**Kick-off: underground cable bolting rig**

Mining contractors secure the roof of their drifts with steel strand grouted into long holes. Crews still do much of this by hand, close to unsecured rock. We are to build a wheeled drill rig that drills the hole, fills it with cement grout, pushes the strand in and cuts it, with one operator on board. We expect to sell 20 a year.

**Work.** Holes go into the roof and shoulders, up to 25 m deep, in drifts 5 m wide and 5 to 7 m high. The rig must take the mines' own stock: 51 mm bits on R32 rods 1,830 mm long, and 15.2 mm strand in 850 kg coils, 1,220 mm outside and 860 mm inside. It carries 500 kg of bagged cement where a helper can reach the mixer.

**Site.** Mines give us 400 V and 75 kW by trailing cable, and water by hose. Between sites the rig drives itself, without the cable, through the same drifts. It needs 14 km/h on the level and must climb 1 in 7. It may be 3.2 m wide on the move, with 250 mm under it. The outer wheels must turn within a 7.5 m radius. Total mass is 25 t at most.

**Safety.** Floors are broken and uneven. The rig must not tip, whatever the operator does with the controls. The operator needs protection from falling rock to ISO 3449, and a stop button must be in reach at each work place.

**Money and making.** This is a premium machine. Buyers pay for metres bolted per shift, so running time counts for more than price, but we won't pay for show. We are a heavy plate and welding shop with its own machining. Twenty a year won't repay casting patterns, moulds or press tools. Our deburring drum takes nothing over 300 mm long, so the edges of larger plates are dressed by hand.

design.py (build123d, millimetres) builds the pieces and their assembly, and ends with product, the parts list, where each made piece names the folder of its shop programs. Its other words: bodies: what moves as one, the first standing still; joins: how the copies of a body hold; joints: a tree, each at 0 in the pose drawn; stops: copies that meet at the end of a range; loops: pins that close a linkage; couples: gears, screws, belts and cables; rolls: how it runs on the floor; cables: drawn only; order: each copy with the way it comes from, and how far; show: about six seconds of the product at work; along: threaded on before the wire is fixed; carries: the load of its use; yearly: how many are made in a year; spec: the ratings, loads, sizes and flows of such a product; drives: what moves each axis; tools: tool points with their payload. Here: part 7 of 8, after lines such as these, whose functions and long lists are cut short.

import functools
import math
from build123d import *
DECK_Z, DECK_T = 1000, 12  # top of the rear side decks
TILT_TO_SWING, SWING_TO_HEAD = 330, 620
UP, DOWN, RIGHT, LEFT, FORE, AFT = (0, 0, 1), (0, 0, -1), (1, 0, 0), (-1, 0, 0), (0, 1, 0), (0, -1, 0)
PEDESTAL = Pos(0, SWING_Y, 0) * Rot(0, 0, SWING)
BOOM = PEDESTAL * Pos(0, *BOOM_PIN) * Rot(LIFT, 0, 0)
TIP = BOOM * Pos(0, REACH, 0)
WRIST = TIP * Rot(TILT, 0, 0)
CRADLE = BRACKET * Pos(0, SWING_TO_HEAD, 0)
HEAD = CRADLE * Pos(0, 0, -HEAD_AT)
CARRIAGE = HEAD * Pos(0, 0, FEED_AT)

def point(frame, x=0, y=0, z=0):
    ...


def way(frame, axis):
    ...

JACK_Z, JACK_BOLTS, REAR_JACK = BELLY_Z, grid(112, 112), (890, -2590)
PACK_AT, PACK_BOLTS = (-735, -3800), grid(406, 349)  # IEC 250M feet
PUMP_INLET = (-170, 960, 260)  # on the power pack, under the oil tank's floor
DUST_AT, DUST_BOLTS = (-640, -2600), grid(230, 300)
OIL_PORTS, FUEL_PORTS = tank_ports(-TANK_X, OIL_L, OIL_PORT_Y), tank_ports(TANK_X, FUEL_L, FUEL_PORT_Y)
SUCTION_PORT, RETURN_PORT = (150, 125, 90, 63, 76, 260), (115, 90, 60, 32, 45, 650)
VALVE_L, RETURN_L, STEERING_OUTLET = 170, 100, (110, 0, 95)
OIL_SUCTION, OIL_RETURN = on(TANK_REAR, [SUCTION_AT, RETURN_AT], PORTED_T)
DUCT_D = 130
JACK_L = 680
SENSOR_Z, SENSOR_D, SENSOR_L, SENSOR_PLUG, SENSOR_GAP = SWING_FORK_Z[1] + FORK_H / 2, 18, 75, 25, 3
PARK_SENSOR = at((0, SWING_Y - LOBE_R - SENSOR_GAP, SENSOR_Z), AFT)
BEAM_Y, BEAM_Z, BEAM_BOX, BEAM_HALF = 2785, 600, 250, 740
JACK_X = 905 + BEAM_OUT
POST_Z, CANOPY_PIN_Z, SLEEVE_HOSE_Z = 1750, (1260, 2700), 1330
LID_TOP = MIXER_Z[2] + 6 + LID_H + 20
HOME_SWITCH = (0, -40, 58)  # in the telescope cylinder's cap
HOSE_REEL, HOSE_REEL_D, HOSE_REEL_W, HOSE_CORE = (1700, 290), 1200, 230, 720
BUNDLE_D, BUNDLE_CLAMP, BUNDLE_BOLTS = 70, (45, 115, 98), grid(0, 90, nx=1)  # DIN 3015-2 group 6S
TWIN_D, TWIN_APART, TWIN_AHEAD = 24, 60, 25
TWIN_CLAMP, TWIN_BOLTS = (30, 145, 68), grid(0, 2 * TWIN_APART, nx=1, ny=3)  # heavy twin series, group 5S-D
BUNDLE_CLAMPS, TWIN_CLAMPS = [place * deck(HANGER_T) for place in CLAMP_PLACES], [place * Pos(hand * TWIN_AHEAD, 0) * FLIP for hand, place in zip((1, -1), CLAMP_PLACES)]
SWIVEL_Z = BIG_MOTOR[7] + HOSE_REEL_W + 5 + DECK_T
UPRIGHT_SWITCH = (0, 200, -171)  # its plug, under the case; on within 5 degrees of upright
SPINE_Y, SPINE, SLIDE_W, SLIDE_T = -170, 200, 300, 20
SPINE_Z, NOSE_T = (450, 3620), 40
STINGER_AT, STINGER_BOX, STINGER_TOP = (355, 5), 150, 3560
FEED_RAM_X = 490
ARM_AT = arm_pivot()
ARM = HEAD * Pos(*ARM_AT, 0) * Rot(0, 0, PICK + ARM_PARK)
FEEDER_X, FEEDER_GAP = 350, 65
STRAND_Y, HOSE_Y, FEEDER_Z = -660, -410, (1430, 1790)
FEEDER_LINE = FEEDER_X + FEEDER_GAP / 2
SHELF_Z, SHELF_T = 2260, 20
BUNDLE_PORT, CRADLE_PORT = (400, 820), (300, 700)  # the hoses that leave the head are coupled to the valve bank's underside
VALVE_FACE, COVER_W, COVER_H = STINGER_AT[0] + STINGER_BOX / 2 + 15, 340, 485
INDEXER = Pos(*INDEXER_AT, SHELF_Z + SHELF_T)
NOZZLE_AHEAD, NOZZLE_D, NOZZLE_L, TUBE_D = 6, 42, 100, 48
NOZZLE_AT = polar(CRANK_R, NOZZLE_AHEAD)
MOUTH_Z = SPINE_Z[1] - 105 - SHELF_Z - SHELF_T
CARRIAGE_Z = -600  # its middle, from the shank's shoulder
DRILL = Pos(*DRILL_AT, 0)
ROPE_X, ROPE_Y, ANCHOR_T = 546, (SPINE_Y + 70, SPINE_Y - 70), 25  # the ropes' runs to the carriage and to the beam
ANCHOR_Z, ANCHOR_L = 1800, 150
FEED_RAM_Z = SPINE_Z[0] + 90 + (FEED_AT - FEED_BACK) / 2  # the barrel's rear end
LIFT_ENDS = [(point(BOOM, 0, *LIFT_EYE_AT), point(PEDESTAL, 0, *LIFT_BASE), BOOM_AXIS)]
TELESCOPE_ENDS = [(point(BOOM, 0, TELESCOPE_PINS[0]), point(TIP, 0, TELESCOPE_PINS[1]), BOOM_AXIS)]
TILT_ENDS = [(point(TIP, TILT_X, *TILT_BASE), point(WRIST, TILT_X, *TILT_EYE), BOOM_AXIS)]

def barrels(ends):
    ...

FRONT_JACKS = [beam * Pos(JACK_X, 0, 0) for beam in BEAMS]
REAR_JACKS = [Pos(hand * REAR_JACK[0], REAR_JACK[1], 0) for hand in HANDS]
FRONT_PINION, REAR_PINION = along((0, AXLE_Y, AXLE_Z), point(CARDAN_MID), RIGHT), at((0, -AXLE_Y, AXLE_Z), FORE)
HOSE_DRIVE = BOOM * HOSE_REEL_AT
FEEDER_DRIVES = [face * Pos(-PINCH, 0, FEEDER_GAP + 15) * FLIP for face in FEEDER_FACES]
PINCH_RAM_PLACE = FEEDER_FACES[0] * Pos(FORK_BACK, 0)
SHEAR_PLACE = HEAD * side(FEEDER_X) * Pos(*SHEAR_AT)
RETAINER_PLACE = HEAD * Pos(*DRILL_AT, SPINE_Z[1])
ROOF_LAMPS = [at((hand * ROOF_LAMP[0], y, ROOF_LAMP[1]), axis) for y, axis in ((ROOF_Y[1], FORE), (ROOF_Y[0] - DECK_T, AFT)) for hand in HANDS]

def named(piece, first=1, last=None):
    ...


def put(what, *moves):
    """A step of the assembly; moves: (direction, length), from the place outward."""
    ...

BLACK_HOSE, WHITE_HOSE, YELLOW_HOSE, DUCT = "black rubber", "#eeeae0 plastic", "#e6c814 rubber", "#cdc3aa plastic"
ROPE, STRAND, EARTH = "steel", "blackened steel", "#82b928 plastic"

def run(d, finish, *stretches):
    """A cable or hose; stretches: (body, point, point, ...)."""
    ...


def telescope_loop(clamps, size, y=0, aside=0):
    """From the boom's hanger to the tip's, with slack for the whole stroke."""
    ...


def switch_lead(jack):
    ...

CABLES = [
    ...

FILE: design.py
    # Canopy lamps, up the left post with a loop for its travel
    run(10, BLACK_HOSE, ("front", (-100, 1150, 1250), (-150, 1140, 1230), (-250, 1040, 1250), (-400, 850, 1250), (-530, 500, 1265),
        (-620, 400, 1500), (-620, 400, 2100)), ("canopy", (-620, 430, 2700), (-600, 420, 3080), (-600, 560, 3105), (-600, 1200, 3110),
        (-600, 1385, 3080), point(ROOF_LAMPS[1]))),
    # Canopy lamps, across the front
    run(8, BLACK_HOSE, ("canopy", point(ROOF_LAMPS[1]), (-598, 1390, 3082), (-460, 1390, 3100), (20, 1395, 3100), (460, 1395, 3095),
        (600, 1390, 3080), point(ROOF_LAMPS[0]))),
    # Canopy lamps, to the rear
    run(8, BLACK_HOSE, ("canopy", (-600, 420, 3080), (-550, 365, 3090), (-520, 240, 3100), (-560, 0, 3100), (-600, -380, 3080), point(ROOF_LAMPS[3]))),
    # Canopy lamps, across the rear
    run(8, BLACK_HOSE, ("canopy", point(ROOF_LAMPS[3]), (-598, -380, 3082), (-460, -365, 3110), (20, -360, 3115), (485, -360, 3110),
        (600, -380, 3080), point(ROOF_LAMPS[2]))),
    # Right front jack's pressure switch
    run(6, BLACK_HOSE, ("right beam", *switch_lead(FRONT_JACKS[0]), (1220, 2770, 1285), (1110, 2695, 1385)), ("front", (865, 2455, 1340),
        (850, 2260, 1295), (910, 2230, 1315), (935, 2145, 1295), (905, 2118, 1281))),
    # Left front jack's pressure switch
    run(6, BLACK_HOSE, ("left beam", *switch_lead(FRONT_JACKS[1]), (-1220, 2770, 1285), (-1110, 2695, 1385)), ("front", (-865, 2455, 1340),
        (-850, 2260, 1295), (-910, 2230, 1315), (-935, 2145, 1295), (-905, 2118, 1281))),
    # Right rear jack's pressure switch
    run(6, BLACK_HOSE, ("rear", *switch_lead(REAR_JACKS[0]), (855, -2530, 1225), (845, -2410, 1205), (750, -2340, 1215), (470, -2120, 1415),
        (370, -1960, 1445), (350, -1765, 1455), (350, -1100, 1465), (337, -930, 1440))),
    # Left rear jack's pressure switch
    run(6, BLACK_HOSE, ("rear", *switch_lead(REAR_JACKS[1]), (-915, -2530, 1220), (-855, -2410, 1195), (-790, -2355, 1200), (-525, -2245, 1335),
        (-405, -2160, 1340), (-330, -1975, 1430), (-300, -1560, 1475), (-275, -1280, 1490), (-190, -1150, 1505), (-60, -1030, 1505), (40, -990, 1530),
        (117, -975, 1480), (117, -930, 1440))),
    # Park sensor
    run(6, BLACK_HOSE, ("front", point(PARK_SENSOR, z=SENSOR_L + SENSOR_PLUG), (0, 1630, 1972), (-40, 1610, 1880), (-300, 1600, 1600),
        (-420, 1440, 1400), (-520, 1440, 1370), (-620, 1580, 1290), (-700, 1740, 1300), (-735, 1820, 1281))),
    # Telescope cylinder's switch
    run(6, BLACK_HOSE, ("front", (-675, 2118, 1281), (-640, 2150, 1281), (-680, 2215, 1280), (-735, 2275, 1270), (-620, 2415, 1195),
        (-470, 2485, 1000), (-350, 2450, 1190)), ("boom", point(BOOM, -155, 130, -280), point(BOOM, -115, 245, -150), point(BOOM, -95, 258, 30),
        point(BOOM, -40, 257, 78), point(barrels(TELESCOPE_ENDS)[0], *HOME_SWITCH))),
    # ---- Oil, water and air on the carrier ----
    # Oil tank to pumps: SAE 100R4 suction hose, falling all the way
    run(SUCTION_PORT[4], BLACK_HOSE, ("rear", point(OIL_SUCTION, z=VALVE_L), (-881, -2340, 1417), (-895, -2555, 1345), (-904, -2780, 1264),
        point(Pos(*PACK_AT, DECK_Z), *PUMP_INLET))),
    # Pumps to filters
    run(32, BLACK_HOSE, ("rear", (-735, -2930, 1320), (-735, -2930, 1390), (-650, -2845, 1380), (-470, -2615, 1380), (-460, -2315, 1380),
        (-430, -1915, 1380), (-425, -1275, 1380), (-300, -985, 1410), (-300, -915, 1410))),
    # Fuel line
    run(12, BLACK_HOSE, ("rear", (*FUEL_PORTS[0], 1350), (*FUEL_PORTS[0], 1930), (850, -2005, 1980), (750, -2120, 1940), (615, -2140, 1795),
        (520, -2150, 1495), (375, -2300, 1340), (290, -2400, 1300), (240, -2400, 1300))),
    # Oil tank to the steering and brake pump on the gearbox
    run(RETURN_PORT[4], BLACK_HOSE, ("rear", point(OIL_SUCTION, *STEERING_OUTLET), (-700, -2210, 1425), (-480, -2205, 1490), (-320, -2100, 1560),
        (-270, -1895, 1580), (-220, -1650, 1605), (-190, -1550, 1525), (-200, -1500, 1405))),
    # Steering and brake pump to filters
    run(25, BLACK_HOSE, ("rear", (-200, -1250, 1405), (-200, -1250, 1470), (-300, -1070, 1445), (-420, -815, 1430), (-365, -815, 1420))),
    # Return filter to oil cooler
    run(38, BLACK_HOSE, ("rear", (-240, -715, 1410), (-240, -665, 1420), (-90, -700, 1440), (-70, -735, 1440), (25, -1060, 1465), (225, -1380, 1475),
        (230, -1980, 1465), (310, -2420, 1360), (320, -3025, 1350), (395, -3195, 1275), (460, -3425, 1260), (585, -3550, 1225), (635, -3710, 1285),
        (655, -3850, 1300), (830, -4050, 1230), (830, -4175, 1220))),
    # Oil cooler to tank
    run(RETURN_PORT[4], BLACK_HOSE, ("rear", (905, -4250, 1150), (945, -4215, 1150), (935, -4095, 1285), (935, -4025, 1490), (865, -3905, 1630),
        (690, -3805, 1820), (585, -3275, 1790), (420, -3160, 1760), (170, -2915, 1835), (10, -2735, 1815), (-250, -2610, 1820), (-490, -2510, 1705),
        (-590, -2350, 1645), (-600, -2270, 1640), point(OIL_RETURN, z=RETURN_L))),
    # Rear brakes
    run(14, BLACK_HOSE, ("rear", (-330, -915, 1390), (-335, -965, 1380), (-300, -1005, 1210), (-300, -1015, 965), (-285, -1135, 670),
        (-265, -1440, 420), (-255, -1535, 515), (-200, -1560, 640)), ("rear axle", (-200, -1620, 590), (-200, -1655, 580))),
    # Front brakes
    run(14, BLACK_HOSE, ("front", (-755, 1952, 1361), (-755, 1952, 1410), (-725, 1900, 1400), (-585, 1615, 1170), (-545, 1610, 975),
        (-515, 1615, 695), (-300, 1605, 605), (-200, 1590, 600), (-200, 1655, 580))),
    # Coolant, engine to radiator
    run(50, BLACK_HOSE, ("rear", (0, -2990, 1585), (0, -3020, 1640), (0, -3090, 1680), (0, -3155, 1685))),
    # Coolant, radiator to engine
    run(50, BLACK_HOSE, ("rear", (-290, -3155, 970), (-290, -3090, 975), (-280, -3030, 1010), (-240, -2980, 1040))),
    # Exhaust, flexible and lagged
    run(70, ROPE, ("rear", (170, -2960, 1675), (200, -3040, 1670), (283, -3070, 1560), (285, -3070, 1200), (285, -3070, 880), (255, -3140, 735),
        (250, -3240, 720), (250, -3320, 715), (250, -3420, 610))),
    # Filters to rear valve bank
    run(25, BLACK_HOSE, ("rear", (-115, -815, 1420), (-60, -815, 1440), (-20, -830, 1560), (45, -850, 1570), (62, -850, 1520))),
    # Pressure and return across the hinge, right
    run(38, BLACK_HOSE, ("rear", (-180, -915, 1410), (-180, -985, 1400), (-85, -940, 1280), (-10, -840, 1175), (90, -810, 955), (90, -650, 955),
        (90, -300, 880)), ("front", (90, 300, 880), (110, 720, 900), (140, 850, 910), (290, 1000, 855), (420, 1190, 910), (530, 1285, 980),
        (605, 1585, 1205), (755, 1842, 1440), (755, 1842, 1361))),
    # Pressure and return across the hinge, left
    run(38, BLACK_HOSE, ("rear", (-240, -915, 1410), (-240, -985, 1400), (-200, -940, 1275), (-145, -850, 1185), (-90, -810, 955), (-90, -650, 955),
        (-90, -300, 880)), ("front", (-90, 300, 880), (-100, 720, 900), (-110, 850, 910), (-310, 1040, 855), (-410, 1190, 880), (-530, 1295, 960),
        (-605, 1585, 1205), (-755, 1842, 1440), (-755, 1842, 1361))),
    # Flushing water and shank air, across the hinge
    run(30, BLACK_HOSE, ("rear", (795, -1225, 1765), (795, -1225, 1830), (710, -1160, 1785), (670, -1140, 1720), (485, -1095, 1435),
        (400, -990, 1320), (335, -835, 1150), (170, -810, 955), (170, -650, 955), (160, -300, 870)), ("front", (160, 300, 870), (190, 720, 900),
        (210, 850, 910), (290, 930, 870), (370, 1035, 900), (390, 1245, 1080), (395, 1415, 1150), (410, 1430, 1240), (440, 1415, 1285),
        (500, 1435, 1335), (580, 1570, 1360), (745, 1745, 1385), (825, 1842, 1440), (825, 1842, 1361))),
    # Water pump to the shank lubricator
    run(25, BLACK_HOSE, ("rear", (830, -4175, 1150), (830, -4110, 1150), (880, -4065, 1380), (935, -3900, 1645), (930, -3825, 1785),
        (935, -3770, 1810), (935, -3390, 1840), (935, -2630, 1850), (935, -2350, 1860), (860, -2065, 1980), (845, -1625, 1980), (720, -1355, 1780),
        (625, -1235, 1690), (625, -1235, 1620))),
    # Right rear jack
    run(18, BLACK_HOSE, ("rear", (337, -850, 1520), (337, -850, 1570), (325, -1100, 1445), (325, -1765, 1435), (350, -1965, 1420),
        (465, -2125, 1385), (755, -2345, 1175), (850, -2415, 1165), (890, -2590, 1160), (*REAR_JACK, JACK_Z + JACK_L))),
    # Left rear jack
    run(18, BLACK_HOSE, ("rear", (117, -850, 1520), (117, -850, 1570), (-40, -1005, 1480), (-270, -1280, 1450), (-295, -1560, 1450),
        (-325, -1775, 1420), (-350, -1975, 1420), (-500, -2155, 1380), (-795, -2360, 1170), (-850, -2415, 1165), (-890, -2590, 1160),
        (-REAR_JACK[0], REAR_JACK[1], JACK_Z + JACK_L))),
    # Cable reel motor
    run(20, BLACK_HOSE, ("rear", (172, -850, 1520), (172, -850, 1570), (90, -940, 1510), (-85, -1120, 1445), (-205, -1350, 1445),
        (-210, -1850, 1445), (-290, -2400, 1380), (-350, -3100, 1380), (-485, -3435, 1380), (-495, -3695, 1400), (-320, -3940, 1615),
        (-280, -4000, 1650), (-280, -4000, 1593))),
    # Right steering cylinder
    run(20, BLACK_HOSE, ("front", (755, 1897, 1361), (755, 1897, 1420), (695, 1835, 1375), (625, 1685, 1255), (565, 1595, 1200), (525, 1320, 945),
        (330, 1080, 800)), ("right steering barrel", (330, 900, 830), (329, 825, 778))),
    # Left steering cylinder
    run(20, BLACK_HOSE, ("front", (-755, 1897, 1361), (-755, 1897, 1420), (-660, 1765, 1310), (-550, 1550, 1170), (-520, 1280, 1000),
        (-405, 1230, 895), (-300, 1080, 830)), ("left steering barrel", (-300, 900, 840), (-329, 825, 778))),
    # Swing cylinder
    run(20, BLACK_HOSE, ("front", (-825, 1897, 1361), (-825, 1897, 1420), (-760, 1775, 1395), (-585, 1580, 1355), (-510, 1445, 1320),
        (-440, 1415, 1260), (-395, 1410, 1155), (-330, 1200, 1130)), ("swing barrel", (-330, 1090, 1110), (-329, 1060, 1065))),
    # Right canopy cylinder
    run(14, BLACK_HOSE, ("front", (825, 1897, 1361), (825, 1897, 1410), (725, 1555, 1240), (720, 990, 1240), (710, 585, 1240), (620, 410, 1330),
        (620, 285, SLEEVE_HOSE_Z))),
    # Left canopy cylinder
    run(14, BLACK_HOSE, ("front", (-825, 1842, 1361), (-825, 1842, 1410), (-755, 1715, 1305), (-720, 1555, 1240), (-675, 1080, 1240),
        (-675, 620, 1240), (-620, 430, 1330), (-620, 375, 1330), (-620, 285, SLEEVE_HOSE_Z))),
    # Right beam cylinder
    run(14, BLACK_HOSE, ("front", (755, 2118, 1361), (755, 2118, 1410), (760, 2235, 1335), (685, 2405, 1195), (485, 2440, 1000), (180, 2605, 720),
        (75, 2590, BEAM_Z), (75, 2650, BEAM_Z), (75, BEAM_Y - 15, BEAM_Z))),
    # Left beam cylinder
    run(14, BLACK_HOSE, ("front", (-755, 2118, 1361), (-755, 2118, 1410), (-745, 2235, 1330), (-605, 2410, 1170), (-450, 2450, 990),
        (-180, 2590, 720), (-75, 2590, BEAM_Z), (-75, 2650, BEAM_Z), (-75, BEAM_Y - 15, BEAM_Z))),
    # Right front jack
    run(20, BLACK_HOSE, ("front", (825, 2118, 1361), (830, 2140, 1420), (835, 2205, 1360), (830, 2270, 1310), (870, 2450, 1380)), ("right beam", (1120, 2700, 1420),
        (1270, 2780, 1280), (JACK_X, BEAM_Y, JACK_Z + JACK_L))),

    # Left front jack
    run(20, BLACK_HOSE, ("front", (-825, 2118, 1361), (-830, 2140, 1420), (-835, 2205, 1360), (-830, 2270, 1310), (-870, 2450, 1380)), ("left beam", (-1120, 2700, 1420),
        (-1270, 2780, 1280), (-JACK_X, BEAM_Y, JACK_Z + JACK_L))),
    # Platform cylinder
    run(14, BLACK_HOSE, ("front", (825, 1952, 1361), (825, 1952, 1410), (880, 1845, 1405), (940, 1695, 1390), (1200, 1690, 1400)),
        ("platform barrel", (1280, 1685, 1450), (1335, 1681, 1478))),
    # Mixer motor
    run(24, BLACK_HOSE, ("front", (755, 1952, 1361), (755, 1952, 1420), (670, 1825, 1335), (700, 1675, 1240), (680, 1420, 1230), (680, 1020, 1230),
        (680, 680, 1235), (675, 560, 1240), (745, 365, 1620), (900, 330, 1800), (905, 250, 1890), (915, 105, 2055), (940, -85, 2095),
        (1070, -200, 2190), (1070, -133, 2190))),
    # Grout pump motor
    run(24, BLACK_HOSE, ("front", (825, 2007, 1361), (825, 2007, 1420), (860, 1935, 1405), (950, 1675, 1290), (1035, 1545, 1195), (1015, 1360, 1080),
        (1020, 1120, 840), (1070, 960, 730), (1070, 960, 657))),
    # Wash hose, coiled on the mixer
    run(22, BLACK_HOSE, ("front", (825, 2063, 1361), (825, 2063, 1410), (865, 1995, 1410), (915, 1785, 1375), (885, 1625, 1260), (850, 1145, 1225),
        (795, 980, 1175), (780, 360, 1165), (735, -60, 1135), (790, -230, 1135), (880, -310, 1130), (915, -330, 1000), (925, -345, 900),
        (960, -345, 720), (1080, -375, 660), (1250, -330, 700), (1345, -220, 860), (1330, -240, 1080), (1240, -310, 1250), (1275, -310, 1400),
        (1110, -368, 1545), (950, -350, 1400), (1000, -360, 1220), (1150, -372, 1195), (1262, -335, 1370), (1110, -380, 1520), (965, -360, 1380),
        (1050, -385, 1215), (1120, -400, 1190))),
    # Cement dust duct
    run(DUCT_D, DUCT, ("rear", (*DUST_AT, DECK_Z + 900), (-640, -2600, 2200), (-635, -2610, 2350), (-540, -2800, 2450), (-300, -3200, 2320),
        (50, -3440, 2250), (420, -3440, 2250), (640, -3200, 2290), (660, -2700, 2375), (650, -2150, 2440), (650, -1500, 2440), (690, -1030, 2420),
        (740, -830, 2200), (780, -740, 1850)), ("front", (850, -620, 1750), (960, -480, 1980), (1060, -290, 2140), (1070, -215, LID_TOP))),
    # ---- Strand and grout ----
    # Strand, from its reel round the tail to the guide box
    run(15.2, STRAND, ("rear", (-60, -5010, 1050), (110, -5000, 920), (230, -4900, 735), (400, -4760, 695), (650, -4650, 695), (880, -4560, 705),
        (1040, -4450, 745), (1110, -4340, 785), (1060, -4280, 800), (980, -4265, 800), (900, -4230, 780), (940, -4105, 730), (900, -3960, 635),
        (825, -3805, 595), (780, -3510, 590), (580, -3290, 570), (535, -3005, 435), (560, -2900, 380), (510, -2770, 375), (450, -2250, 370),
        (435, -1705, 385), (400, -1410, 405), (390, -1195, 585), (380, -965, 810), (240, -810, 955), (240, -650, 955), (230, -300, 860)), ("front", (230, 300, 860),
        (250, 720, 880), (260, 850, 890), (380, 1010, 875), (390, 1230, 965), (410, 2110, 945), (530, 2515, 950), (610, 2620, 990),
        (610, 3020, 990))),
    # Strand guide hose
    run(40, WHITE_HOSE, ("front", (610, 2900, 990), (610, 3100, 990), (680, 3540, 900), (700, 4200, 410), (700, 4800, 50), (750, 5400, 30)), ("head", (800, 5960, 190),
        (850, 6400, 620), (850, 6580, 1030), (828, 6480, 1590), (422, 5987, 2220), (0, 5600, 2620), point(HEAD, FEEDER_LINE, STRAND_Y, 900),
        point(HEAD, FEEDER_LINE, STRAND_Y, FEEDER_Z[0] - 100))),
    # Strand, through its feeder and the shear
    run(15.2, STRAND, ("head", point(HEAD, FEEDER_LINE, STRAND_Y, FEEDER_Z[0] - 100), point(HEAD, FEEDER_LINE, STRAND_Y, SHELF_Z + 150))),
    # Grout pump to hose reel
    run(32, BLACK_HOSE, ("front", (1070, -80, 597), (1070, -115, 597), (990, -105, 600), (970, -70, 600), (885, 380, 570), (615, 675, 575),
        (550, 1100, 910), (550, 1325, 905), (550, 2105, 910), (550, 2320, 955), (460, 2490, 975), (210, 2520, 1010)),
        ("boom", point(BOOM, 230, 500, -260), point(BOOM, 420, 1100, -240), point(BOOM, 580, 1450, 20), point(BOOM, 640, 1640, 240),
        point(BOOM, 590, *HOSE_REEL), point(HOSE_DRIVE, z=SWIVEL_Z + 80))),
    # Grout swivel to the wound hose
    run(25, WHITE_HOSE, ("hose reel", point(HOSE_DRIVE, -32, -13, SWIVEL_Z + 35), point(HOSE_DRIVE, -230, -95, SWIVEL_Z + 30),
        point(HOSE_DRIVE, -350, -145, SWIVEL_Z + 15), point(HOSE_DRIVE, -390, -160, SWIVEL_Z - 18))),
    # Grout hose, from its reel through its feeder
    run(25, WHITE_HOSE, ("boom", point(BOOM, 310, 1500, -190), point(BOOM, 310, 1720, -390), (-240, 4520, 2140)), ("inner boom", (-310, 4860, 2290),
        (-360, 5090, 2540)), ("head", point(HEAD, FEEDER_LINE, -560, 700), point(HEAD, FEEDER_LINE, HOSE_Y, 1200),
        point(HEAD, FEEDER_LINE, HOSE_Y, FEEDER_Z[0]), point(HEAD, FEEDER_LINE, HOSE_Y, FEEDER_Z[1] - 150),
        point(HEAD, FEEDER_LINE, HOSE_Y, FEEDER_Z[1] + 100))),
    # Guide hose, in which the grout hose runs on to its nozzle
    run(40, BLACK_HOSE, ("head", point(HEAD, FEEDER_LINE, HOSE_Y, FEEDER_Z[1] + 100), point(HEAD, FEEDER_LINE, HOSE_Y, SHELF_Z - 150),
        point(HEAD, FEEDER_LINE, HOSE_Y, SHELF_Z + 60), point(HEAD, 490, -430, 2640)), ("indexer", point(HEAD * INDEXER, 510, 130, 720),
        point(HEAD * INDEXER, *NOZZLE_AT, MOUTH_Z - NOZZLE_L - 80), point(HEAD * INDEXER, *NOZZLE_AT, MOUTH_Z - NOZZLE_L))),
    # ---- Boom ----
    # Wrapped bundle to the head: oil, water, air and the valves' multicore; one loop for swing and lift, one for the telescope, one for wrist and head
    run(BUNDLE_D, BLACK_HOSE, ("front", (770, 2170, 1290), (770, 2290, 1290), (695, 2480, 1230), (420, 2620, 1030), (60, 2690, 945)),
        ("boom", point(BOOM, -35, 190, -870), point(BOOM, -70, 440, -645), point(BOOM, -15, 780, -560), point(BOOM, 5, 1310, -445)),
        *telescope_loop(BUNDLE_CLAMPS, BUNDLE_CLAMP), ("inner boom", point(HEAD, 80, -935, 555), point(HEAD, 45, -770, 560),
        point(HEAD, 5, -610, 420), point(HEAD, -30, -580, 60), point(HEAD, -70, -440, -320)), ("head", point(HEAD, -105, -100, -455),
        point(HEAD, -110, 235, -325), point(HEAD, -85, 385, 70), point(HEAD, -10, 400, 490), point(HEAD, 130, 400, 705), point(HEAD, 300, 400, 805),
        point(HEAD, VALVE_FACE, *BUNDLE_PORT))),
    # Lift cylinder
    run(24, BLACK_HOSE, ("front", (-755, 2063, 1361), (-730, 2135, 1405), (-735, 2205, 1390), (-760, 2275, 1310), (-665, 2465, 1215),
        (-600, 2600, 920), (-555, 2780, 860), (-480, 2880, 1080)), ("boom", point(BOOM, -225, 470, -575), point(BOOM, -210, 745, -405),
        point(BOOM, -255, 1035, -345)), ("lift barrel", point(barrels(LIFT_ENDS)[0], -170, 0, 230), point(barrels(LIFT_ENDS)[0], -104, 0, 230))),
    # Telescope cylinder
    run(20, BLACK_HOSE, ("front", (-825, 2063, 1361), (-815, 2095, 1410), (-805, 2170, 1425), (-770, 2280, 1275), (-635, 2460, 1200),
        (-500, 2590, 1020), (-305, 2565, 1130)), ("boom", point(BOOM, -105, 190, -270), point(BOOM, 0, 255, -110), point(BOOM, 0, 290, -53))),
    # Hose reel motor
    run(20, BLACK_HOSE, ("front", (-755, 2007, 1361), (-755, 2025, 1450), (-755, 2120, 1490), (-775, 2270, 1335), (-715, 2485, 1255),
        (-570, 2630, 1100), (-400, 2660, 1215), (-385, 2540, 1640)), ("boom", point(BOOM, -240, 450, 60), point(BOOM, -180, 1000, 150),
        point(BOOM, -170, 1550, 290), point(BOOM, -90, *HOSE_REEL))),
    # Tilt cylinder
    run(TWIN_D, BLACK_HOSE, ("front", (-825, 2007, 1361), (-835, 2040, 1415), (-835, 2130, 1450), (-800, 2285, 1305), (-710, 2440, 1180),
        (-650, 2590, 880), (-600, 2800, 810), (-540, 2930, 1040)), ("boom", point(BOOM, -285, 455, -605), point(BOOM, -250, 715, -310),
        point(BOOM, -210, 1125, -270), point(BOOM, -165, 1410, -320)), *telescope_loop(TWIN_CLAMPS, TWIN_CLAMP, -TWIN_APART / 2),
        ("inner boom", point(TIP, -115, -320, -330), point(TIP, -190, -265, -350), point(TIP, -295, -325, -390)),
        ("tilt barrel", point(TIP, -280, -480, -410), point(TIP, -270, -590, -320), point(barrels(TILT_ENDS)[0], 0, 125, 594),
        point(barrels(TILT_ENDS)[0], 0, 79, 594))),
    # Wrist swing actuator, from the carrier
    run(TWIN_D, BLACK_HOSE, ("front", (-825, 1952, 1361), (-890, 2020, 1455), (-935, 2145, 1420), (-815, 2245, 1240), (-760, 2450, 1200),
        (-690, 2580, 860), (-640, 2805, 800), (-575, 2945, 1030)), ("boom", point(BOOM, -320, 470, -610), point(BOOM, -285, 715, -330),
        point(BOOM, -265, 1130, -285), point(BOOM, -205, 1410, -350)), *telescope_loop(TWIN_CLAMPS, TWIN_CLAMP, TWIN_APART / 2, -30),
        ("inner boom", point(WRIST, -105, -40, -465), point(WRIST, -115, 60, -480), point(WRIST, -220, 90, -630)),
        ("wrist", point(WRIST, -300, 65, -635), point(WRIST, -390, 110, -535), point(WRIST, -280, 220, -330), point(WRIST, -275, 310, -115),
        point(WRIST, -220, TILT_TO_SWING, -25), point(WRIST, -150, TILT_TO_SWING, 0))),
    # ---- Head ----
    # Roll-over actuator, with a loop for the head's extension
    run(18, BLACK_HOSE, ("head", point(HEAD, VALVE_FACE, CRADLE_PORT[0] + 20, CRADLE_PORT[1]), point(HEAD, 370, 320, 690),
        point(HEAD, 295, 320, 600)), ("cradle", point(CRADLE, 275, 315, -800), point(CRADLE, 235, 305, -925), point(CRADLE, 135, 280, -975),
        point(CRADLE, 40, 240, -920), point(CRADLE, 5, 210, -780), point(CRADLE, 0, 165, -330), point(CRADLE, 0, 160, -146))),
    # Roll-over actuator's switch, beside its hose
    run(6, BLACK_HOSE, ("head", point(HEAD, VALVE_FACE, CRADLE_PORT[0], CRADLE_PORT[1] + 20), point(HEAD, 365, 305, 715), point(HEAD, 280, 335, 620)),
        ("cradle", point(CRADLE, 270, 335, -800), point(CRADLE, 230, 325, -925), point(CRADLE, 130, 300, -975), point(CRADLE, 35, 260, -920),
        point(CRADLE, 0, 230, -780), point(CRADLE, 0, 205, -330), point(CRADLE, *UPRIGHT_SWITCH))),
    # Head extension cylinder, with a loop for its stroke
    run(18, BLACK_HOSE, ("head", point(HEAD, VALVE_FACE, CRADLE_PORT[0] - 20, CRADLE_PORT[1]), point(HEAD, 390, 280, 690),
        point(HEAD, 330, 280, 610)), ("cradle", point(CRADLE, 330, 275, -810), point(CRADLE, 305, 265, -900), point(CRADLE, 230, 255, -935),
        point(CRADLE, 160, 255, -890), point(CRADLE, 145, 265, -780), point(CRADLE, 215, 300, -430), point(CRADLE, 230, 245, -335),
        point(CRADLE, 235, 187, -320))),
    # Feed cylinder
    run(18, BLACK_HOSE, ("head", point(HEAD, 620, 315, 627), point(HEAD, 700, 310, 600), point(HEAD, 590, 305, 405), point(HEAD, 590, 280, 340),
        (-215, 5940, 2560), point(HEAD, FEED_RAM_X, SPINE_Y, 330), point(HEAD, FEED_RAM_X, SPINE_Y, SPINE_Z[0] - NOSE_T - 26))),
    # Rock drill: percussion, rotation, water and air, with a loop for the feed
    run(45, BLACK_HOSE, ("head", point(HEAD, 620, 345, 847), point(HEAD, 680, 345, 900), point(HEAD, 625, 350, 1015), point(HEAD, 700, 330, 1140),
        point(HEAD, 930, 200, 1150), point(HEAD, 1060, 90, 700)), ("carriage", point(CARRIAGE * DRILL, 160, 100, -1620),
        point(CARRIAGE * DRILL, 30, 10, -1400), point(CARRIAGE * DRILL, 0, 0, -1080), point(CARRIAGE * DRILL, 0, 0, -900))),
    # Magazine drive
    run(14, BLACK_HOSE, ("head", point(HEAD, 620, 385, 792), point(HEAD, 665, 390, 800), (-115, 6335, 3165), (-120, 6415, 3345), (-105, 6475, 3535),
        (-20, 6545, 3645), (120, 6495, 3735), (155, 6430, 3765), (105, 6345, 3780), (85, 6270, 3780), point(HEAD, 810, 200, 1590),
        point(HEAD, 771, 227, 1590))),
    # Arm actuator
    run(14, BLACK_HOSE, ("head", point(HEAD, 620, 315, 792), point(HEAD, 665, 310, 800), (-180, 6260, 3235), point(HEAD, *ARM_AT, 1185),
        point(HEAD, *ARM_AT, 1234))),
    # Grippers, along the arm
    run(20, BLACK_HOSE, ("head", point(HEAD, 620, 385, 737), point(HEAD, 680, 390, 750), (-55, 6340, 2975), (-125, 6320, 3145),
        point(HEAD, 700, 480, 1250)), ("rod arm", point(ARM, 680, 150, 1380), point(ARM, 690, 90, 1600), point(ARM, 640, 125, 1950),
        point(ARM, 620, 105, 2125), point(ARM, 680, 75, 2500), point(ARM, 650, 115, 2900), point(ARM, 620, 92, 3025))),
    # Strand feeder motor
    run(18, BLACK_HOSE, ("head", point(HEAD, 620, 315, 737), point(HEAD, 680, 305, 750), (90, 6190, 2935), (230, 6145, 2925), (220, 6090, 2905),
        (170, 6050, 2860), (-15, 5975, 2690), (-95, 5635, 2655), (-190, 5580, 2695), (-260, 5600, 2940), (-305, 5600, 3355), (-250, 5415, 3575),
        point(FEEDER_DRIVES[0], z=-200), point(FEEDER_DRIVES[0], z=-150))),
    # Hose feeder motor
    run(18, BLACK_HOSE, ("head", point(HEAD, 620, 315, 682), point(HEAD, 680, 300, 690), (110, 6170, 2875), (210, 6170, 2860), (230, 6105, 2835),
        (5, 5975, 2655), (-100, 5680, 2620), (-145, 5615, 2630), (-215, 5585, 2695), (-315, 5620, 3100), (-320, 5635, 3480), (-320, 5605, 3740),
        (-260, 5585, 3885), point(FEEDER_DRIVES[1], z=-200), point(FEEDER_DRIVES[1], z=-150))),
    # Shear and bender
    run(18, BLACK_HOSE, ("head", point(HEAD, 620, 385, 682), point(HEAD, 680, 395, 690), (-95, 6305, 2695), (-160, 6255, 2615), (-150, 6210, 2575),
        (-140, 6150, 2565), (-160, 6015, 2575), (-285, 5655, 2605), (-305, 5605, 2635), (-315, 5590, 2670), (-350, 5630, 3210), (-335, 5640, 3710),
        (-270, 5480, 4005), (-245, 5460, 4160), point(SHEAR_PLACE, z=290), point(SHEAR_PLACE, z=240))),
    # Pinch cylinder
    run(14, BLACK_HOSE, ("head", point(HEAD, 620, 315, 792), point(HEAD, 670, 300, 810), (40, 6185, 2935), (195, 6175, 2885), (225, 6155, 2870),
        (230, 6120, 2860), (160, 6050, 2800), (0, 5995, 2660), (-120, 5705, 2600), (-175, 5625, 2625), (-240, 5590, 2690), (-390, 5630, 3320),
        (-310, 5565, 3580), point(PINCH_RAM_PLACE, 45, 0, 115), point(PINCH_RAM_PLACE, 45, 0, FEEDER_GAP))),
    # Indexer
    run(14, BLACK_HOSE, ("head", point(HEAD, 620, 385, 792), point(HEAD, 670, 400, 810), (100, 6305, 2960), (230, 6140, 2940), (210, 6090, 2920),
        (155, 6055, 2875), (-45, 5965, 2680), (-95, 5635, 2675), (-130, 5585, 2675), (-190, 5550, 2710), (-230, 5575, 2880), (-285, 5655, 3455),
        (-285, 5465, 4130), (-270, 5530, 4385), (-265, 5555, 4540), point(HEAD * INDEXER, 30, 130, 90), point(HEAD * INDEXER, 0, 68, 80))),
    # Retainer
    run(14, BLACK_HOSE, ("head", point(HEAD, 620, 385, 847), point(HEAD, 660, 395, 860), (-130, 6335, 3130), (-250, 6240, 3340), (-295, 6255, 3510),
        (-345, 6305, 3610), (-355, 6320, 3685), (-315, 6260, 3785), (-300, 6165, 4005), (-285, 6165, 4325), (-285, 6165, 5010), (-300, 6180, 5430),
        (-300, 6165, 5675), (-310, 6130, 5740), point(HEAD, 450, -170, 3580), point(HEAD, 600, -350, 3585), point(RETAINER_PLACE, -60, -265, -42),
        point(RETAINER_PLACE, 0, -205, -48))),
    # Stinger cylinder
    run(14, BLACK_HOSE, ("head", point(HEAD, 620, 315, 847), point(HEAD, 660, 300, 860), (-130, 6275, 3135), (-310, 6245, 3455), (-410, 6280, 3670),
        (-350, 6165, 3890), (-325, 6185, 4210), (-285, 6190, 4810), (-300, 6210, 5390), (-305, 6215, 5670), (-340, 6235, 5760),
        point(HEAD, STINGER_AT[0], 45, 3590), point(HEAD, STINGER_AT[0], 45, 3540), point(HEAD, STINGER_AT[0], 45, 3450))),
    # Feed rope, forward, 105 kN breaking; the ropes' threaded ends and their tensioning nuts aren't drawn
    run(12, ROPE, ("carriage", point(CARRIAGE, ROPE_X, ROPE_Y[0], CARRIAGE_Z + 40), point(CARRIAGE, ROPE_X, ROPE_Y[0], CARRIAGE_Z + 130)),
        ("feed barrel", point(HEAD, ROPE_X, ROPE_Y[0], FEED_RAM_Z + 1380), point(HEAD, ROPE_X, ROPE_Y[0], FEED_RAM_Z + 1440),
        point(HEAD, ROPE_X, SPINE_Y + 50, FEED_RAM_Z + 1490), point(HEAD, ROPE_X, SPINE_Y, FEED_RAM_Z + 1511),
        point(HEAD, ROPE_X, SPINE_Y - 50, FEED_RAM_Z + 1490), point(HEAD, ROPE_X, ROPE_Y[1], FEED_RAM_Z + 1440),
        point(HEAD, ROPE_X, ROPE_Y[1], FEED_RAM_Z + 1380)), ("head", point(HEAD, ROPE_X, ROPE_Y[1], ANCHOR_Z + ANCHOR_L / 2))),
    # Feed rope, return
    run(12, ROPE, ("carriage", point(CARRIAGE, ROPE_X, ROPE_Y[0], CARRIAGE_Z - 40), point(CARRIAGE, ROPE_X, ROPE_Y[0], CARRIAGE_Z - 130)),
        ("feed barrel", point(HEAD, ROPE_X, ROPE_Y[0], FEED_RAM_Z + 120), point(HEAD, ROPE_X, ROPE_Y[0], FEED_RAM_Z + 60),
        point(HEAD, ROPE_X, SPINE_Y + 50, FEED_RAM_Z + 10), point(HEAD, ROPE_X, SPINE_Y, FEED_RAM_Z - 11),
        point(HEAD, ROPE_X, SPINE_Y - 50, FEED_RAM_Z + 10), point(HEAD, ROPE_X, ROPE_Y[1], FEED_RAM_Z + 60),
        point(HEAD, ROPE_X, ROPE_Y[1], FEED_RAM_Z + 120)), ("head", point(HEAD, ROPE_X, ROPE_Y[1], ANCHOR_Z - ANCHOR_L / 2))),
]

ORDER = [
    # Front frame
    {"group": "mixer drum", "steps": [
        {"put": ["Mixer bottom-1"]},
        put(["Bearing cover-1"], (RIGHT, 10)),
        put(["Mixer drum-1"], (UP, 10)),
        put(["Mixer shoulder-1"], (UP, 10)),
        put(["Mixer neck-1"], (UP, 10)),
        put(["Mixer flange-1"], (UP, 10)),
    ]},
    {"group": "front frame", "steps": [
        {"put": ["Front rail-1"]},
        put(["Front rail-2"], (UP, 10)),
        put(["Front cross-1"], (UP, 10)),
        put(["Axle seat-1"], (UP, 10)),
        put(["Boom support-1"], (UP, 10)),
        put(named("Swing fork", 1, 4), (UP, 10)),
        put(named("Hinge fork", 1, 4), (UP, 10)),
        put(["Pin stop-1"], (DOWN, 30)),
        put(["Pin stop-2", "Pin stop-4"], (UP, 10)),
        put(["Pin stop-3"], (UP, 10), (FORE, 1400)),
        put(named("Cylinder lug", 1, 4), (UP, 10)),
        put(named("Pin stop", 9, 10), (UP, 10)),
        put(named("Cylinder lug", 5, 6), (UP, 10)),
        put(["Pin stop-11"], (UP, 10)),
        put(["Front belly-1"], (UP, 10)),
        put(["Beam housing-1"], (RIGHT, 1240)),
        put(["Nose cross-1"], (UP, 10)),
        put(["Nose deck-1"], (UP, 10)),
        put(["Bumper-1"], (FORE, 130)),
        put(["Entry step-1"], (UP, 10)),
        put(["Side deck-1"], (UP, 10)),
        put(["Side beam-1"], (RIGHT, 10)),
        put(named("Deck gusset", 1, 2), (UP, 10)),
        put(["Floor-1"], (UP, 900)),
        put(["Fold post-1"], (UP, 10)),
        put(["Fold lug-1"], (UP, 10)),
        put(["Rear side guard-1"], (UP, 10)),
        put(["Front side guard-1"], (UP, 10)),
        put(["Hoop-1"], (UP, 10)),
        put(["Hoop bar-1"], (RIGHT, 40)),
        put(["Hand rail-1"], (UP, 790)),
        put(named("Canopy sleeve", 1, 2), (UP, 10)),
        put(["Dash hood-1"], (UP, 10)),
        put(named("Dash hood", 2, 3), (UP, 10)),
        put(["Dash hood-4"], (UP, 10)),
        put(named("Dash front", 1, 2), (UP, 10)),
        put(named("Lamp stalk", 1, 2), (UP, 10)),
        put(["Panel stand-1"], (UP, 10)),
        put(["Guide box side-1"], (UP, 10)),
        put(["Strand guide box-1"], (UP, 10)),
        put(["Guide box side-2"], (UP, 10)),
        put(named("Mixer leg", 1, 2), (UP, 10)),
        put(["@mixer drum"], (RIGHT, 240)),
    ]},
    {"put": ["@front frame"]},
    # Front axle
    put(["Front axle-1", "Axle pinion-1", *named("Axle hub", 1, 2)], (DOWN, 360)),
    put(named("Bolt M24x55", 1, 4), (DOWN, 360)),
    # Cardan shaft, steering and swing cylinders
    put(["Front cardan-1", "Cardan cross-1", "Rear cardan-1"], (way(FRONT_PINION, UP), 910)),
    put(["Steering barrel-1", "Steering rod-1"], (AFT, 320)),
    put(["Steering barrel-2", "Steering rod-2"], (AFT, 320)),
    put(["Steering barrel-3", "Steering rod-3"], (FORE, 890)),
    put(["Pin 50x110-1"], (UP, 550)),
    put(["Pin 50x110-2"], (UP, 130), (AFT, 310)),
    put(["Pin 50x110-3"], (UP, 260)),
    put(named("Circlip 50", 1, 2), (DOWN, 30)),
    put(["Circlip 50-3"], (DOWN, 15), (AFT, 260)),
    put(named("Grease nipple", 9, 10), (UP, 30), (AFT, 1100)),
    put(["Grease nipple-11"], (UP, 1100)),
    put(["Park sensor-1"], (AFT, 80)),
    # Front jacks
    {"group": "jack beam weldment 1", "steps": [
        {"put": ["Beam end-1"]},
        put(["Jack beam-1"], (UP, 10)),
        put(["Jack housing-1"], (UP, 10)),
        put(["Jack seat-1"], (RIGHT, 10)),
        put(["Jack cap-1"], (UP, 10)),
    ]},
    {"group": "jack beam 1", "steps": [
        {"put": ["@jack beam weldment 1"]},
        put(["Jack barrel-1", "Jack rod-1"], (DOWN, 690)),
        put(named("Bolt M16x45", 1, 4), (DOWN, 430)),
        put(["Jack foot-1"], (DOWN, 30)),
        put(["Bolt M20x50-1"], (DOWN, 80)),
        put(["Beam barrel-1", "Beam rod-1"], (LEFT, 720)),
        put(["Pin 25x225-1"], (UP, 250)),
        put(["Circlip 25-1"], (DOWN, 15), (LEFT, 10)),
    ]},
    put(["@jack beam 1"], (RIGHT, 730)),
    {"group": "jack beam weldment 2", "steps": [
        {"put": ["Beam end-2"]},
        put(["Jack beam-2"], (UP, 10)),
        put(["Jack housing-2"], (UP, 10)),
        put(["Jack seat-2"], (RIGHT, 10)),
        put(["Jack cap-2"], (UP, 10)),
    ]},
    {"group": "jack beam 2", "steps": [
        {"put": ["@jack beam weldment 2"]},
        put(["Jack barrel-2", "Jack rod-2"], (DOWN, 690)),
        put(named("Bolt M16x45", 5, 8), (DOWN, 430)),
        put(["Jack foot-2"], (DOWN, 30)),
        put(["Bolt M20x50-2"], (DOWN, 80)),
        put(["Beam barrel-2", "Beam rod-2"], (RIGHT, 720)),
        put(["Pin 25x225-2"], (UP, 250)),
        put(["Circlip 25-2"], (DOWN, 15), (RIGHT, 10)),
    ]},
    put(["@jack beam 2"], (LEFT, 730)),
    put(named("Pin 25x250", 1, 2), (UP, 450)),
    put(named("Circlip 25", 3, 4), (DOWN, 20)),
    # Rear frame
    {"group": "rear frame", "steps": [
        {"put": ["Rear rail-1"]},
        put(["Rear rail-2"], (UP, 10)),
        put(["Hinge cross-1"], (UP, 10)),
        put(named("Cradle cross", 1, 2), (UP, 10)),
        put(["Engine cross-1"], (UP, 10)),
        put(["Belly plate-1"], (UP, 10)),
        put(named("Engine bearer", 1, 2), (UP, 10)),
        put(named("Hinge tongue", 1, 2), (UP, 10)),
        put(["Steering arm-1"], (RIGHT, 10)),
        put(named("Steering arm", 2, 4), (LEFT, 10)),
        put(["Hinge top-1"], (UP, 10)),
        put(named("Pin stop", 12, 13), (UP, 10)),
        put(["Tail plate-1"], (UP, 10)),
        put(["Motor stand-1"], (UP, 10)),
        put(named("Jack shelf", 1, 2), (UP, 10)),
        put(named("Outrigger", 1, 4), (UP, 10)),
        put(named("Tray hanger", 1, 4), (UP, 10)),
        put(["Battery tray-1"], (UP, 10)),
        put(["Right deck-1"], (UP, 10)),
        put(["Left deck-1"], (UP, 10)),
        put(["Slip ring stand-1"], (UP, 10)),
        put(named("Lifting eye", 1, 2), (UP, 10)),
        put(["Right mudguard-1"], (UP, 10)),
        put(["Left mudguard-1"], (UP, 10)),
        put(["Oil tank shell-1"], (UP, 10)),
        put(["Oil tank shell-2"], (UP, 10)),
        put(["Fuel tank shell-1"], (UP, 10)),
        put(["Fuel tank shell-2"], (UP, 10)),
        put([*named("Tank end", 1, 3), "Ported tank end-1"], (UP, 10)),
        put(named("Side frame", 1, 2), (UP, 10)),
        put(named("Strand inlet", 1, 2), (UP, 10)),
        put(["Right pillar-1"], (AFT, 130)),
        put(["Left pillar-1"], (AFT, 130)),
        put(named("Pillar cap", 1, 2), (UP, 10)),
        put(["Corner pole-1"], (UP, 10)),
        put(named("Tail handle", 1, 2), (UP, 10)),
        put(named("Fairlead plate", 1, 2), (UP, 10)),
        put(named("Reel arm", 1, 2), (UP, 10)),
        put(["Reel post-1"], (RIGHT, 80)),
        put(["Reel post-2"], (LEFT, 80)),
        put(named("Reel stay", 1, 2), (UP, 10)),
        put(["Reel frame-1"], (UP, 10)),
        put(["Spindle-1"], (AFT, 50)),
        put(named("Roller stub", 1, 7), (AFT, 30)),
        put(["Camera hood-1"], (UP, 10)),
        put(["Camera hood-2"], (UP, 10)),
        put(["Right pole-1"], (UP, 10)),
        put(["Left pole-1"], (UP, 10)),
    ]},
    {"group": "axle cradle", "steps": [
        {"put": ["Cradle seat-1"]},
        put(named("Cradle end", 1, 2), (UP, 10)),
    ]},
    {"group": "rocking axle", "steps": [
        {"put": ["@axle cradle"]},
        put(["Short bush-1"], (FORE, 50)),
        put(["Short bush-2"], (AFT, 50)),
        put(["Rear axle-1", "Axle pinion-2", *named("Axle hub", 3, 4)], (DOWN, 80)),
        put(named("Bolt M24x55", 5, 8), (DOWN, 360)),
    ]},
    {"group": "cable drum", "steps": [
        {"put": ["Cable flange-1"]},
        put(["Cable core-1"], (UP, 10)),
        put(["Cable flange-2"], (UP, 10)),
    ]},
    {"group": "cable reel", "steps": [
        {"put": ["@cable drum"]},
        {"put": ["Trailing cable-1"], "in_place": "wound"},
    ]},
    {"group": "cabinet", "steps": [
        {"put": ["Cabinet base-1"]},
        put(["Cabinet back-1"], (UP, 10)),
        put(["Cabinet shell-1"], (UP, 10)),
        put(["Cabinet front-1"], (UP, 10)),
    ]},
    {"group": "cabinet door", "steps": [
        {"put": ["Cabinet door-1"]},
        put(["Earth stud-2"], (RIGHT, 30)),
        put(["Earth lock washer-2"], (LEFT, 30)),
        put(["Earth lug-4"], (LEFT, 30)),
        put(["Nut M8-1"], (LEFT, 20)),
    ]},
    {"group": "switch cabinet", "steps": [
        {"put": ["@cabinet"]},
        put(named("Cable grommet", 1, 5), (FORE, 20)),
        put(named("Cable grommet", 6, 10), (AFT, 20)),
        put(["Starter-1"], (RIGHT, 300)),
        put(["Charger-1"], (RIGHT, 300)),
        put(["Controller-1"], (RIGHT, 300)),
        put(named("Bolt M8x16", 1, 6), (RIGHT, 310)),
        put(named("Standoff", 1, 4), (RIGHT, 300)),
        put(["Stop relay board-1"], (RIGHT, 280)),
        put(named("Screw M4x8", 1, 4), (RIGHT, 290)),
        put(["Earth lock washer-1"], (RIGHT, 300)),
        put(["Earth lug-1"], (RIGHT, 300)),
        put(["Earth lug-2"], (RIGHT, 290)),
        put(["Earth lug-3"], (RIGHT, 290)),
        put(["Earth stud-1"], (RIGHT, 310)),
        put(["Door gasket-1"], (UP, 10)),
        put(["@cabinet door"], (RIGHT, 30)),
        put(named("Bolt M8x16", 7, 12), (RIGHT, 30)),
    ]},
    {"group": "reel body", "steps": [
        {"put": ["Reel hub-1"]},
        put(["Reel back-1"], (FORE, 50)),
        put(["Reel rim-1"], (AFT, 250)),
        put(["Hub disc-1"], (AFT, 170)),
        put(named("Coil arm", 1, 6), (AFT, 110)),
    ]},
    {"group": "reel cover", "steps": [
        {"put": ["Clamp disc-1"]},
        put(named("Reel spoke", 1, 3), (UP, 490)),
        put(named("Reel spoke", 4, 6), (RIGHT, 10)),
        put(["Reel ring-1"], (AFT, 20)),
        put(["Reel rim-2"], (FORE, 190)),
    ]},
    {"group": "strand reel", "steps": [
        {"put": ["@reel body"]},
        put(["Long bush-3"], (FORE, 90)),
        put(["Long bush-4"], (AFT, 90)),
        put(["Strand coil-1"], (AFT, 260)),
        put(["@reel cover"], (AFT, 170)),
        put(named("Bolt M12x35", 5, 22), (AFT, 220)),
    ]},
    {"group": "rear carrier", "steps": [
        {"put": ["@rear frame"]},
        put(["Long bush-1"], (DOWN, 90)),
        put(["Long bush-2"], (UP, 90)),
        put(["@rocking axle"], (DOWN, 400)),
        put(["Trunnion-1"], (FORE, 100), (UP, 10)),
        put(["Trunnion-2"], (AFT, 100), (UP, 10)),
        put(named("Bolt M12x40", 1, 4), (FORE, 50), (UP, 10)),
        put(named("Bolt M12x40", 5, 8), (AFT, 50), (UP, 10)),
        put(named("Grease nipple", 19, 20), (DOWN, 60)),
        put(["Suction valve-1"], (AFT, SUCTION_PORT[5] + 5), (UP, 700)) | {"turn": {"at": point(OIL_SUCTION), "axis": AFT, "angle": 90}},
        put(["Return diffuser-1"], (AFT, RETURN_PORT[5] + 5), (UP, 10)),
        put(named("Bolt M8x20", 19, 26), (AFT, 200), (UP, 700)),
        put(named("Tank plug", 1, 3), (AFT, 200), (UP, 700)),
        put(["Axle shaft-1"], (FORE, 220), (UP, 10)),
        put(["Gearbox-1", "Gearbox input-1", "Gearbox front output-1", "Gearbox rear output-1"], (FORE, 61), (UP, 440)),
        put(named("Bolt M16x45", 9, 12), (UP, 640)),
        put(["Diesel engine-1", "Crankshaft-1"], (AFT, 50), (UP, 270)),
        put(named("Bolt M16x45", 13, 16), (UP, 940)),
        put(["Radiator-1"], (UP, 10)),
        put(named("Bolt M16x45", 17, 18), (UP, 890)),
        put(["Jack barrel-3", "Jack rod-3"], (DOWN, 690)),
        put(["Jack barrel-4", "Jack rod-4"], (DOWN, 690)),
        put(named("Bolt M16x45", 19, 26), (DOWN, 430)),
        put(named("Jack foot", 3, 4), (DOWN, 30)),
        put(named("Bolt M20x50", 3, 4), (DOWN, 80)),
        put(["Power pack-1"], (UP, 10)),
        put(["Bolt M20x60-1"], (UP, 130), (FORE, 100), (LEFT, 90)),
        put(["Bolt M20x60-2"], (UP, 130), (LEFT, 90)),
        put(named("Bolt M20x60", 3, 4), (UP, 130), (RIGHT, 50), (UP, 490)),
        put(named("Nut M20", 1, 4), (DOWN, 40)),
        put(["Dust collector-1"], (UP, 10)),
        put(named("Bolt M12x25", 1, 4), (UP, 930)),
        put(["Compressor-1"], (UP, 10)),
        put(named("Bolt M12x35", 1, 4), (UP, 480)),
        put(named("Nut M12", 1, 4), (DOWN, 930)),
        put(["Battery box-1"], (RIGHT, 440)),
        put(named("Bolt M12x30", 1, 4), (DOWN, 40)),
        put(["Valve bank-1"], (UP, 10)),
        put(["Filter block-1"], (UP, 10)),
        put(named("Bolt M12x30", 5, 12), (UP, 460)),
        put(named("Filler cap", 1, 3), (UP, 30)),
        put(["Fuel grommet-1"], (UP, 30)),
        put(["@cable reel"], (UP, 310)),
        put(["Big motor case-1", "Big motor shaft-1"], (LEFT, 70), (UP, 10)),
        put(["Slip ring case-1", "Slip ring shaft-1"], (RIGHT, 70), (UP, 10)),
        put(["Bolt M16x45-27", "Bolt M16x45-29"], (LEFT, 50), (DOWN, 50)),
        put(["Bolt M16x45-28"], (LEFT, 930)),
        put(["Bolt M16x45-30"], (LEFT, 50), (UP, 50)),
        put(named("Bolt M16x45", 31, 32), (RIGHT, 430)),
        put(["Bolt M16x45-33"], (RIGHT, 50), (UP, 50)),
        put(["Bolt M16x45-34"], (RIGHT, 280), (UP, 10)),
        put(["Water pump-1"], (UP, 10)),
        put(named("Bolt M12x30", 13, 16), (UP, 560)),
        put(["@switch cabinet"], (UP, 10)),
        put(named("Bolt M12x25", 5, 8), (UP, 40)),
        put(["Earth lock washer-3"], (UP, 10)),
        put(["Earth lug-5"], (UP, 10)),
        put(["Earth stud-3"], (UP, 40)),
        put(["@strand reel"], (AFT, 340)),
        put(["Spindle cap-1"], (AFT, 60)),
        put(["Bolt M20x50-5"], (AFT, 90)),
        put(named("Guard roller", 1, 7), (AFT, 370)),
        put(named("Roller washer", 1, 2), (UP, 10)),
        put(named("Roller washer", 3, 7), (RIGHT, 1310)),
        put(named("Bolt M12x25", 9, 15), (AFT, 40)),
        put(["Camera-1"], (AFT, 180)),
        put(named("Bolt M8x30", 1, 2), (FORE, 40)),
        put(named("Pole cap", 1, 3), (UP, 40)),
        put(["Fairlead roller-1"], (RIGHT, 170), (AFT, 220)),
        put(["Fairlead roller-2"], (LEFT, 130), (UP, 10)),
        put(named("Pin 25x204", 1, 2), (UP, 230)),
        put(named("Circlip 25", 5, 6), (DOWN, 20)),
        put(["Lamp housing-1", "Lamp lens-1"], (UP, 30)),
        put(["Lamp housing-2", "Lamp lens-2"], (UP, 30)),
        put(named("Red lamp", 1, 2), (UP, 10)),
        put(["Stop box-1", "Stop button-1"], (LEFT, 10)),
        put(["Bolt M8x20-1", *named("Bolt M8x20", 3, 4), *named("Bolt M8x20", 7, 10)], (AFT, 390)),
        put(["Bolt M8x20-2", "Bolt M8x20-5"], (AFT, 30), (RIGHT, 80)),
        put(["Bolt M8x20-6"], (AFT, 30), (UP, 30)),
        put(named("Nut M8", 2, 11), (FORE, 30), (DOWN, 1160)),
        put(["Rear hood-1"], (UP, 600)),
        put(["Front hood-1"], (UP, 600)),
        put(["Tail door-1"], (RIGHT, 10)),
        put(["Tail door-2"], (LEFT, 10)),
        put(["Middle door-1"], (RIGHT, 10)),
        put(["Middle door-2"], (LEFT, 10)),
        put(["Arch door-1"], (RIGHT, 10)),
        put(["Arch door-2"], (LEFT, 10)),
        put(["Tail skirt-1"], (RIGHT, 10)),
        put(["Tail skirt-2"], (LEFT, 10)),
        put(["Jack skirt-1"], (RIGHT, 10)),
        put(["Jack skirt-2"], (LEFT, 10)),
        put(named("Bolt M8x16", 13, 39), (RIGHT, 30)),
        put(named("Bolt M8x16", 40, 66), (LEFT, 30)),
    ]},
    put(["@rear carrier"], (AFT, 370)),
    # Frame hinge
    put(["Pin 80x152-1"], (DOWN, 180)),
    put(["Pin 80x152-2"], (UP, 180)),
    put(["Circlip 80-1"], (UP, 15), (LEFT, 130)),
    put(["Circlip 80-2"], (DOWN, 15), (LEFT, 10)),
    put(named("Pin 50x110", 4, 5), (UP, 530)),
    put(named("Circlip 50", 4, 5), (DOWN, 240)),
    put(["Grease nipple-1"], (DOWN, 30)),
    put(["Grease nipple-2", *named("Grease nipple", 12, 13)], (UP, 30)),
    # Wheels
    put(["Rim-1", "Tyre-1"], (RIGHT, 317), (DOWN, 650)),
    put(["Rim-2", "Tyre-2"], (LEFT, 320)),
    put(["Rim-3", "Tyre-3"], (RIGHT, 330)),
    put(["Rim-4", "Tyre-4"], (LEFT, 330)),
    put(named("Nut M20", 5, 10), (RIGHT, 130), (UP, 10)),
    put(named("Nut M20", 11, 14), (RIGHT, 130), (FORE, 10)),
    put([*named("Nut M20", 15, 24), *named("Nut M20", 35, 44)], (LEFT, 140)),
    put(named("Nut M20", 25, 34), (RIGHT, 140)),
    # Mixer and grout pump
    {"group": "grout pump", "steps": [
        {"put": ["Grout pump-1"]},
        put(["Inlet gasket-1"], (UP, 10)),
    ]},
    put(["@grout pump"], (RIGHT, 390)),
    put(named("Bolt M12x25", 16, 19), (UP, 700)),
    {"group": "mixer lid", "steps": [
        {"put": ["Lid flange-1"]},
        put(["Lid band-1"], (UP, 10)),
        put(["Lid top-1"], (UP, 10)),
    ]},
    {"group": "paddle", "steps": [
        {"put": ["Paddle-1"]},
        put(["Paddle hub-1"], (UP, 10)),
        put(["Paddle foot-1"], (RIGHT, 10)),
    ]},
    {"group": "mixer head", "steps": [
        {"put": ["@mixer lid"]},
        put(["Big motor case-2", "Big motor shaft-2"], (UP, 80)),
        put(named("Bolt M16x40", 1, 4), (UP, 270)),
        put(["@paddle"], (DOWN, 80)),
        put(["Shaft washer-1"], (DOWN, 50), (FORE, 60)),
        put(["Bolt M16x40-5"], (DOWN, 69), (FORE, 50), (DOWN, 20)),
    ]},
    put(["@mixer head"], (UP, 1230)),
    put(named("Bolt M10x20", 1, 6), (UP, 140)),
    # Bag platform
    {"group": "platform", "steps": [
        {"put": ["Platform end-1"]},
        put(named("Platform beam", 1, 3), (UP, 10)),
        put(["Platform grating-1"], (UP, 10)),
        put(["Platform end-2"], (UP, 10)),
        put(["Fold boss-1"], (UP, 10)),
        put(named("Socket", 1, 5), (UP, 10)),
        put(["Platform step-1"], (RIGHT, 10)),
    ]},
    put(["@platform"], (RIGHT, 30)),
    put(["Pin 25x41-1"], (AFT, 60)),
    put(["Circlip 25-7"], (FORE, 15), (UP, 10)),
    put(["Pin 25x41-2"], (FORE, 60)),
    put(["Circlip 25-8"], (AFT, 15), (UP, 10)),
    put(["Platform barrel-1", "Platform rod-1"], (RIGHT, 80)),
    put(["Pin 25x101-1"], (FORE, 750)),
    put(["Circlip 25-9"], (AFT, 20)),
    put(["Pin 25x122-1"], (FORE, 140)),
    put(["Circlip 25-10"], (AFT, 15), (DOWN, 10)),
    {"group": "hoop 1", "steps": [
        {"put": ["Hoop-2"]},
        put(["Hoop bar-2"], (FORE, 40)),
    ]},
    put(["@hoop 1"], (UP, 110)),
    {"group": "hoop 2", "steps": [
        {"put": ["Hoop-3"]},
        put(["Hoop bar-3"], (FORE, 40)),
    ]},
    put(["@hoop 2"], (UP, 110)),
    {"group": "stake", "steps": [
        {"put": ["Stake-1"]},
        put(["Stake cap-1"], (UP, 10)),
    ]},
    put(["@stake"], (UP, 110)),
    # Operator's station
    put(named("Valve bank", 2, 3), (AFT, 600), (UP, 10)),
    put([*named("Bolt M12x30", 17, 18), *named("Bolt M12x30", 21, 22)], (UP, 854), (AFT, 130), (UP, 10)),
    put([*named("Bolt M12x30", 19, 20), *named("Bolt M12x30", 23, 24)], (UP, 854), (AFT, 600), (UP, 10)),
    put(named("Curtain", 1, 2), (UP, 10)),
    put(named("Bolt M8x16", 67, 72), (FORE, 30)),
    put(["Lamp housing-3", "Lamp lens-3"], (UP, 10)),
    put(["Lamp housing-4", "Lamp lens-4"], (UP, 10)),
    put(["Lamp housing-5", "Lamp lens-5"], (UP, 10)),
    put(["Lamp housing-6", "Lamp lens-6"], (UP, 10)),
    put(["Mixer panel-1"], (UP, 10)),
    put(["Stop box-2", "Stop button-2"], (RIGHT, 10)),
    put(named("Bolt M8x16", 73, 80), (FORE, 80)),
    put(named("Bolt M8x16", 81, 84), (RIGHT, 170)),
    # Pedestal and boom
    {"group": "pedestal weldment", "steps": [
        {"put": ["Pedestal tongue-1"]},
        put(["Pedestal back-1"], (UP, 10)),
        put(["Pedestal tongue-2"], (UP, 10)),
        put(named("Pedestal lug", 1, 2), (way(PEDESTAL, FORE), 70)),
        put(["Pin stop-7"], (way(BOOM, RIGHT), 200)),
        put(["Pedestal cheek-1"], (way(BOOM, RIGHT), 80)),
        put(["Pedestal cheek-2"], (way(BOOM, LEFT), 40)),
        put(["Swing lever-1"], (DOWN, 50)),
        put(["Swing lever-2"], (way(BOOM, LEFT), 80)),
        put(["Pin stop-5"], (way(BOOM, RIGHT), 80)),
        put(["Pin stop-14"], (UP, 30)),
    ]},
    {"group": "pedestal", "steps": [
        {"put": ["@pedestal weldment"]},
        put(["Long bush-5"], (DOWN, 90)),
        put(["Long bush-6"], (UP, 90)),
    ]},
    put(["@pedestal"], (way(PEDESTAL, FORE), 1450)),
    put(["Pin 80x152-3"], (UP, 830), (RIGHT, 180), (UP, 345)),

    put(["Pin 80x152-4"], (UP, 180)),
    put(["Circlip 80-3"], (DOWN, 170), (AFT, 280), (UP, 470)),
    put(["Circlip 80-4"], (DOWN, 826), (RIGHT, 170), (UP, 1000)),
    put(["Pin 50x110-6"], (UP, 260)),
    put(["Circlip 50-6"], (DOWN, 15), (FORE, 10)),
    put(["Grease nipple-3"], (UP, 800), (RIGHT, 180), (UP, 400)),
    put(["Grease nipple-4", "Grease nipple-14"], (UP, 30)),
    {"group": "outer boom", "steps": [
        {"put": ["Outer boom-1"]},
        put(["Boom cheek-1"], (way(BOOM, RIGHT), 130)),
        put(["Boom cheek-2"], (way(BOOM, LEFT), 480)),
        put(["Lift saddle-1"], (way(BOOM, LEFT), 500)),
        put(["Boom band-1"], (way(BOOM, UP), 90)),
        put(["Boom band-2"], (way(BOOM, FORE), 220)),
        put(["Hose hanger-1"], (way(BOOM, DOWN), 60)),
        put(["Lift lug-1"], (way(BOOM, DOWN), 420)),
        put(["Lift lug-2"], (way(BOOM, DOWN), 420)),
        put(["Pin stop-6"], (way(BOOM, RIGHT), 200)),
        put(["Hose reel stand-1"], (way(BOOM, RIGHT), 350)),
    ]},
    {"group": "inner boom", "steps": [
        {"put": ["Inner boom-1"]},
        put(named("Tip cheek", 1, 2), (way(BOOM, UP), 350)),
        put(["Pin stop-8"], (way(BOOM, RIGHT), 80)),
        put(["Hose hanger-2"], (way(BOOM, DOWN), 60)),
        put(["Tilt block-1"], (way(BOOM, LEFT), 150)),
        put(["Tilt bracket-1"], (way(BOOM, LEFT), 250)),
        put(["Tilt cross-1"], (way(BOOM, LEFT), 110)),
        put(["Tilt bracket-2"], (way(BOOM, LEFT), 180)),
        put(["Pin stop-15"], (way(BOOM, LEFT), 80)),
    ]},
    {"group": "telescope", "steps": [
        {"put": ["@inner boom"]},
        put(["Rear pad-1"], (way(BOOM, RIGHT), 260)),
        put(named("Rear pad", 2, 3), (way(BOOM, RIGHT), 290)),
        put(["Rear pad-4"], (way(BOOM, AFT), 320)),
        put(named("Screw M10x25", 1, 2), (way(BOOM, UP), 410)),
        put(named("Screw M10x25", 3, 4), (way(BOOM, RIGHT), 80)),
        put(named("Screw M10x25", 5, 6), (way(BOOM, DOWN), 120)),
        put(named("Screw M10x25", 7, 8), (way(BOOM, LEFT), 450)),
    ]},
